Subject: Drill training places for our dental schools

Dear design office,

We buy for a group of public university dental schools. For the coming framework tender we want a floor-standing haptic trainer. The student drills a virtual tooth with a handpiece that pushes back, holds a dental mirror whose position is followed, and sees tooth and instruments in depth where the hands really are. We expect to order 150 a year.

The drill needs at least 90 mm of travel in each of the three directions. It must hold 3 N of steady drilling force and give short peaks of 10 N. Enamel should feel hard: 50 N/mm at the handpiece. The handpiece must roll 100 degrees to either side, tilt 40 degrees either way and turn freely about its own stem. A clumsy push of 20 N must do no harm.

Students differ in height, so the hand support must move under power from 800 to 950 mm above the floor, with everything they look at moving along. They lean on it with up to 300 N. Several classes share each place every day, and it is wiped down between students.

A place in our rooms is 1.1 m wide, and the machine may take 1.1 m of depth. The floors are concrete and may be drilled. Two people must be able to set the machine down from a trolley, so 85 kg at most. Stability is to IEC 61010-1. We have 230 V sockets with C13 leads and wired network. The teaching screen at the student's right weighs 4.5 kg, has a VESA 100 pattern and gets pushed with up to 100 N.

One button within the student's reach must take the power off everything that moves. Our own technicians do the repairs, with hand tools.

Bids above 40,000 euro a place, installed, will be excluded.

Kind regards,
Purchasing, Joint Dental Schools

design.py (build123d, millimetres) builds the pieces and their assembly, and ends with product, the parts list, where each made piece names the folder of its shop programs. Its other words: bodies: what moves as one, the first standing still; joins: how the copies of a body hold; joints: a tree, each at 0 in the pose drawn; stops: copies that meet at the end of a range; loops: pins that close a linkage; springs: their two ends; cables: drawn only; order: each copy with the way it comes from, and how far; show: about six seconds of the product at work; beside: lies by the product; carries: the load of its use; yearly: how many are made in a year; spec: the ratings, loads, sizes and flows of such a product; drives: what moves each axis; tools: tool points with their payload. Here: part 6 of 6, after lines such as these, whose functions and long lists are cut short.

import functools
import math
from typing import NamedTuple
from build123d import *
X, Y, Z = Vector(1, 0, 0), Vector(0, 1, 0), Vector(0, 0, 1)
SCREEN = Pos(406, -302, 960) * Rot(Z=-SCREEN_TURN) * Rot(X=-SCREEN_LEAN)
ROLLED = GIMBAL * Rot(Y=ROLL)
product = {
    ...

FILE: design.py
    "show": [
        {"move": {"lift": 130, "right motor": 45, "left motor": 45, "reach motor": -7, "roll": -16, "mirror twist": -30, "mirror elbow": 12}, "seconds": 1.6},
        {"move": {"mirror shoulder": 2, "mirror elbow": 24, "mirror tilt": -30, "mirror twist": -58, "mirror wrist": -18, "pitch": -8, "yaw": -30, "pedal": 5}, "seconds": 1.2},
        {"move": {"right motor": 70, "left motor": 24, "reach motor": 7, "roll": -8, "mirror elbow": 32, "mirror twist": -64, "mirror wrist": -6, "mirror spin": 60}, "seconds": 0.9},
        {"move": {"right motor": 26, "left motor": 46, "reach motor": -29, "pitch": 12, "yaw": -10, "mirror elbow": 28, "mirror twist": -56, "mirror wrist": -12}, "seconds": 0.9},
        {"move": {"right motor": 84, "left motor": 72, "reach motor": -8, "roll": 0, "pitch": 0, "yaw": 0, "pedal": 0, "mirror elbow": 12, "mirror tilt": -12, "mirror twist": -30, "mirror wrist": 0}, "seconds": 0.9},
        {"move": {"lift": 0, "right motor": 0, "left motor": 0, "reach motor": 0, "mirror shoulder": 0, "mirror elbow": 0, "mirror tilt": 0, "mirror twist": 0, "mirror spin": 0}, "seconds": 1.5},
    ],
    "carries": [{"on": ["Hand rest-1"], "newtons": 300}],  # a user who leans on it; the floor anchors take the IEC 61010-1 tests (145 N sideways at the top, 800 N on the rest) with 110 N each at most
    "spec": {
        "grams": 70000,
        "volts": 230, "watts": 450,  # in use; both supplies at their limit draw 1450
        "mates": [["Screen plate-1", "VESA 100"]],
        "loads": [*({"on": "Pitch block-1", "newtons": 20, "way": tuple(way), "at": tuple(ROLLED.position)} for way in (-Z, X)),
                  {"on": "Screen case-1", "newtons": 100, "way": tuple(-Z), "at": tuple(SCREEN.position)}],
    },
}
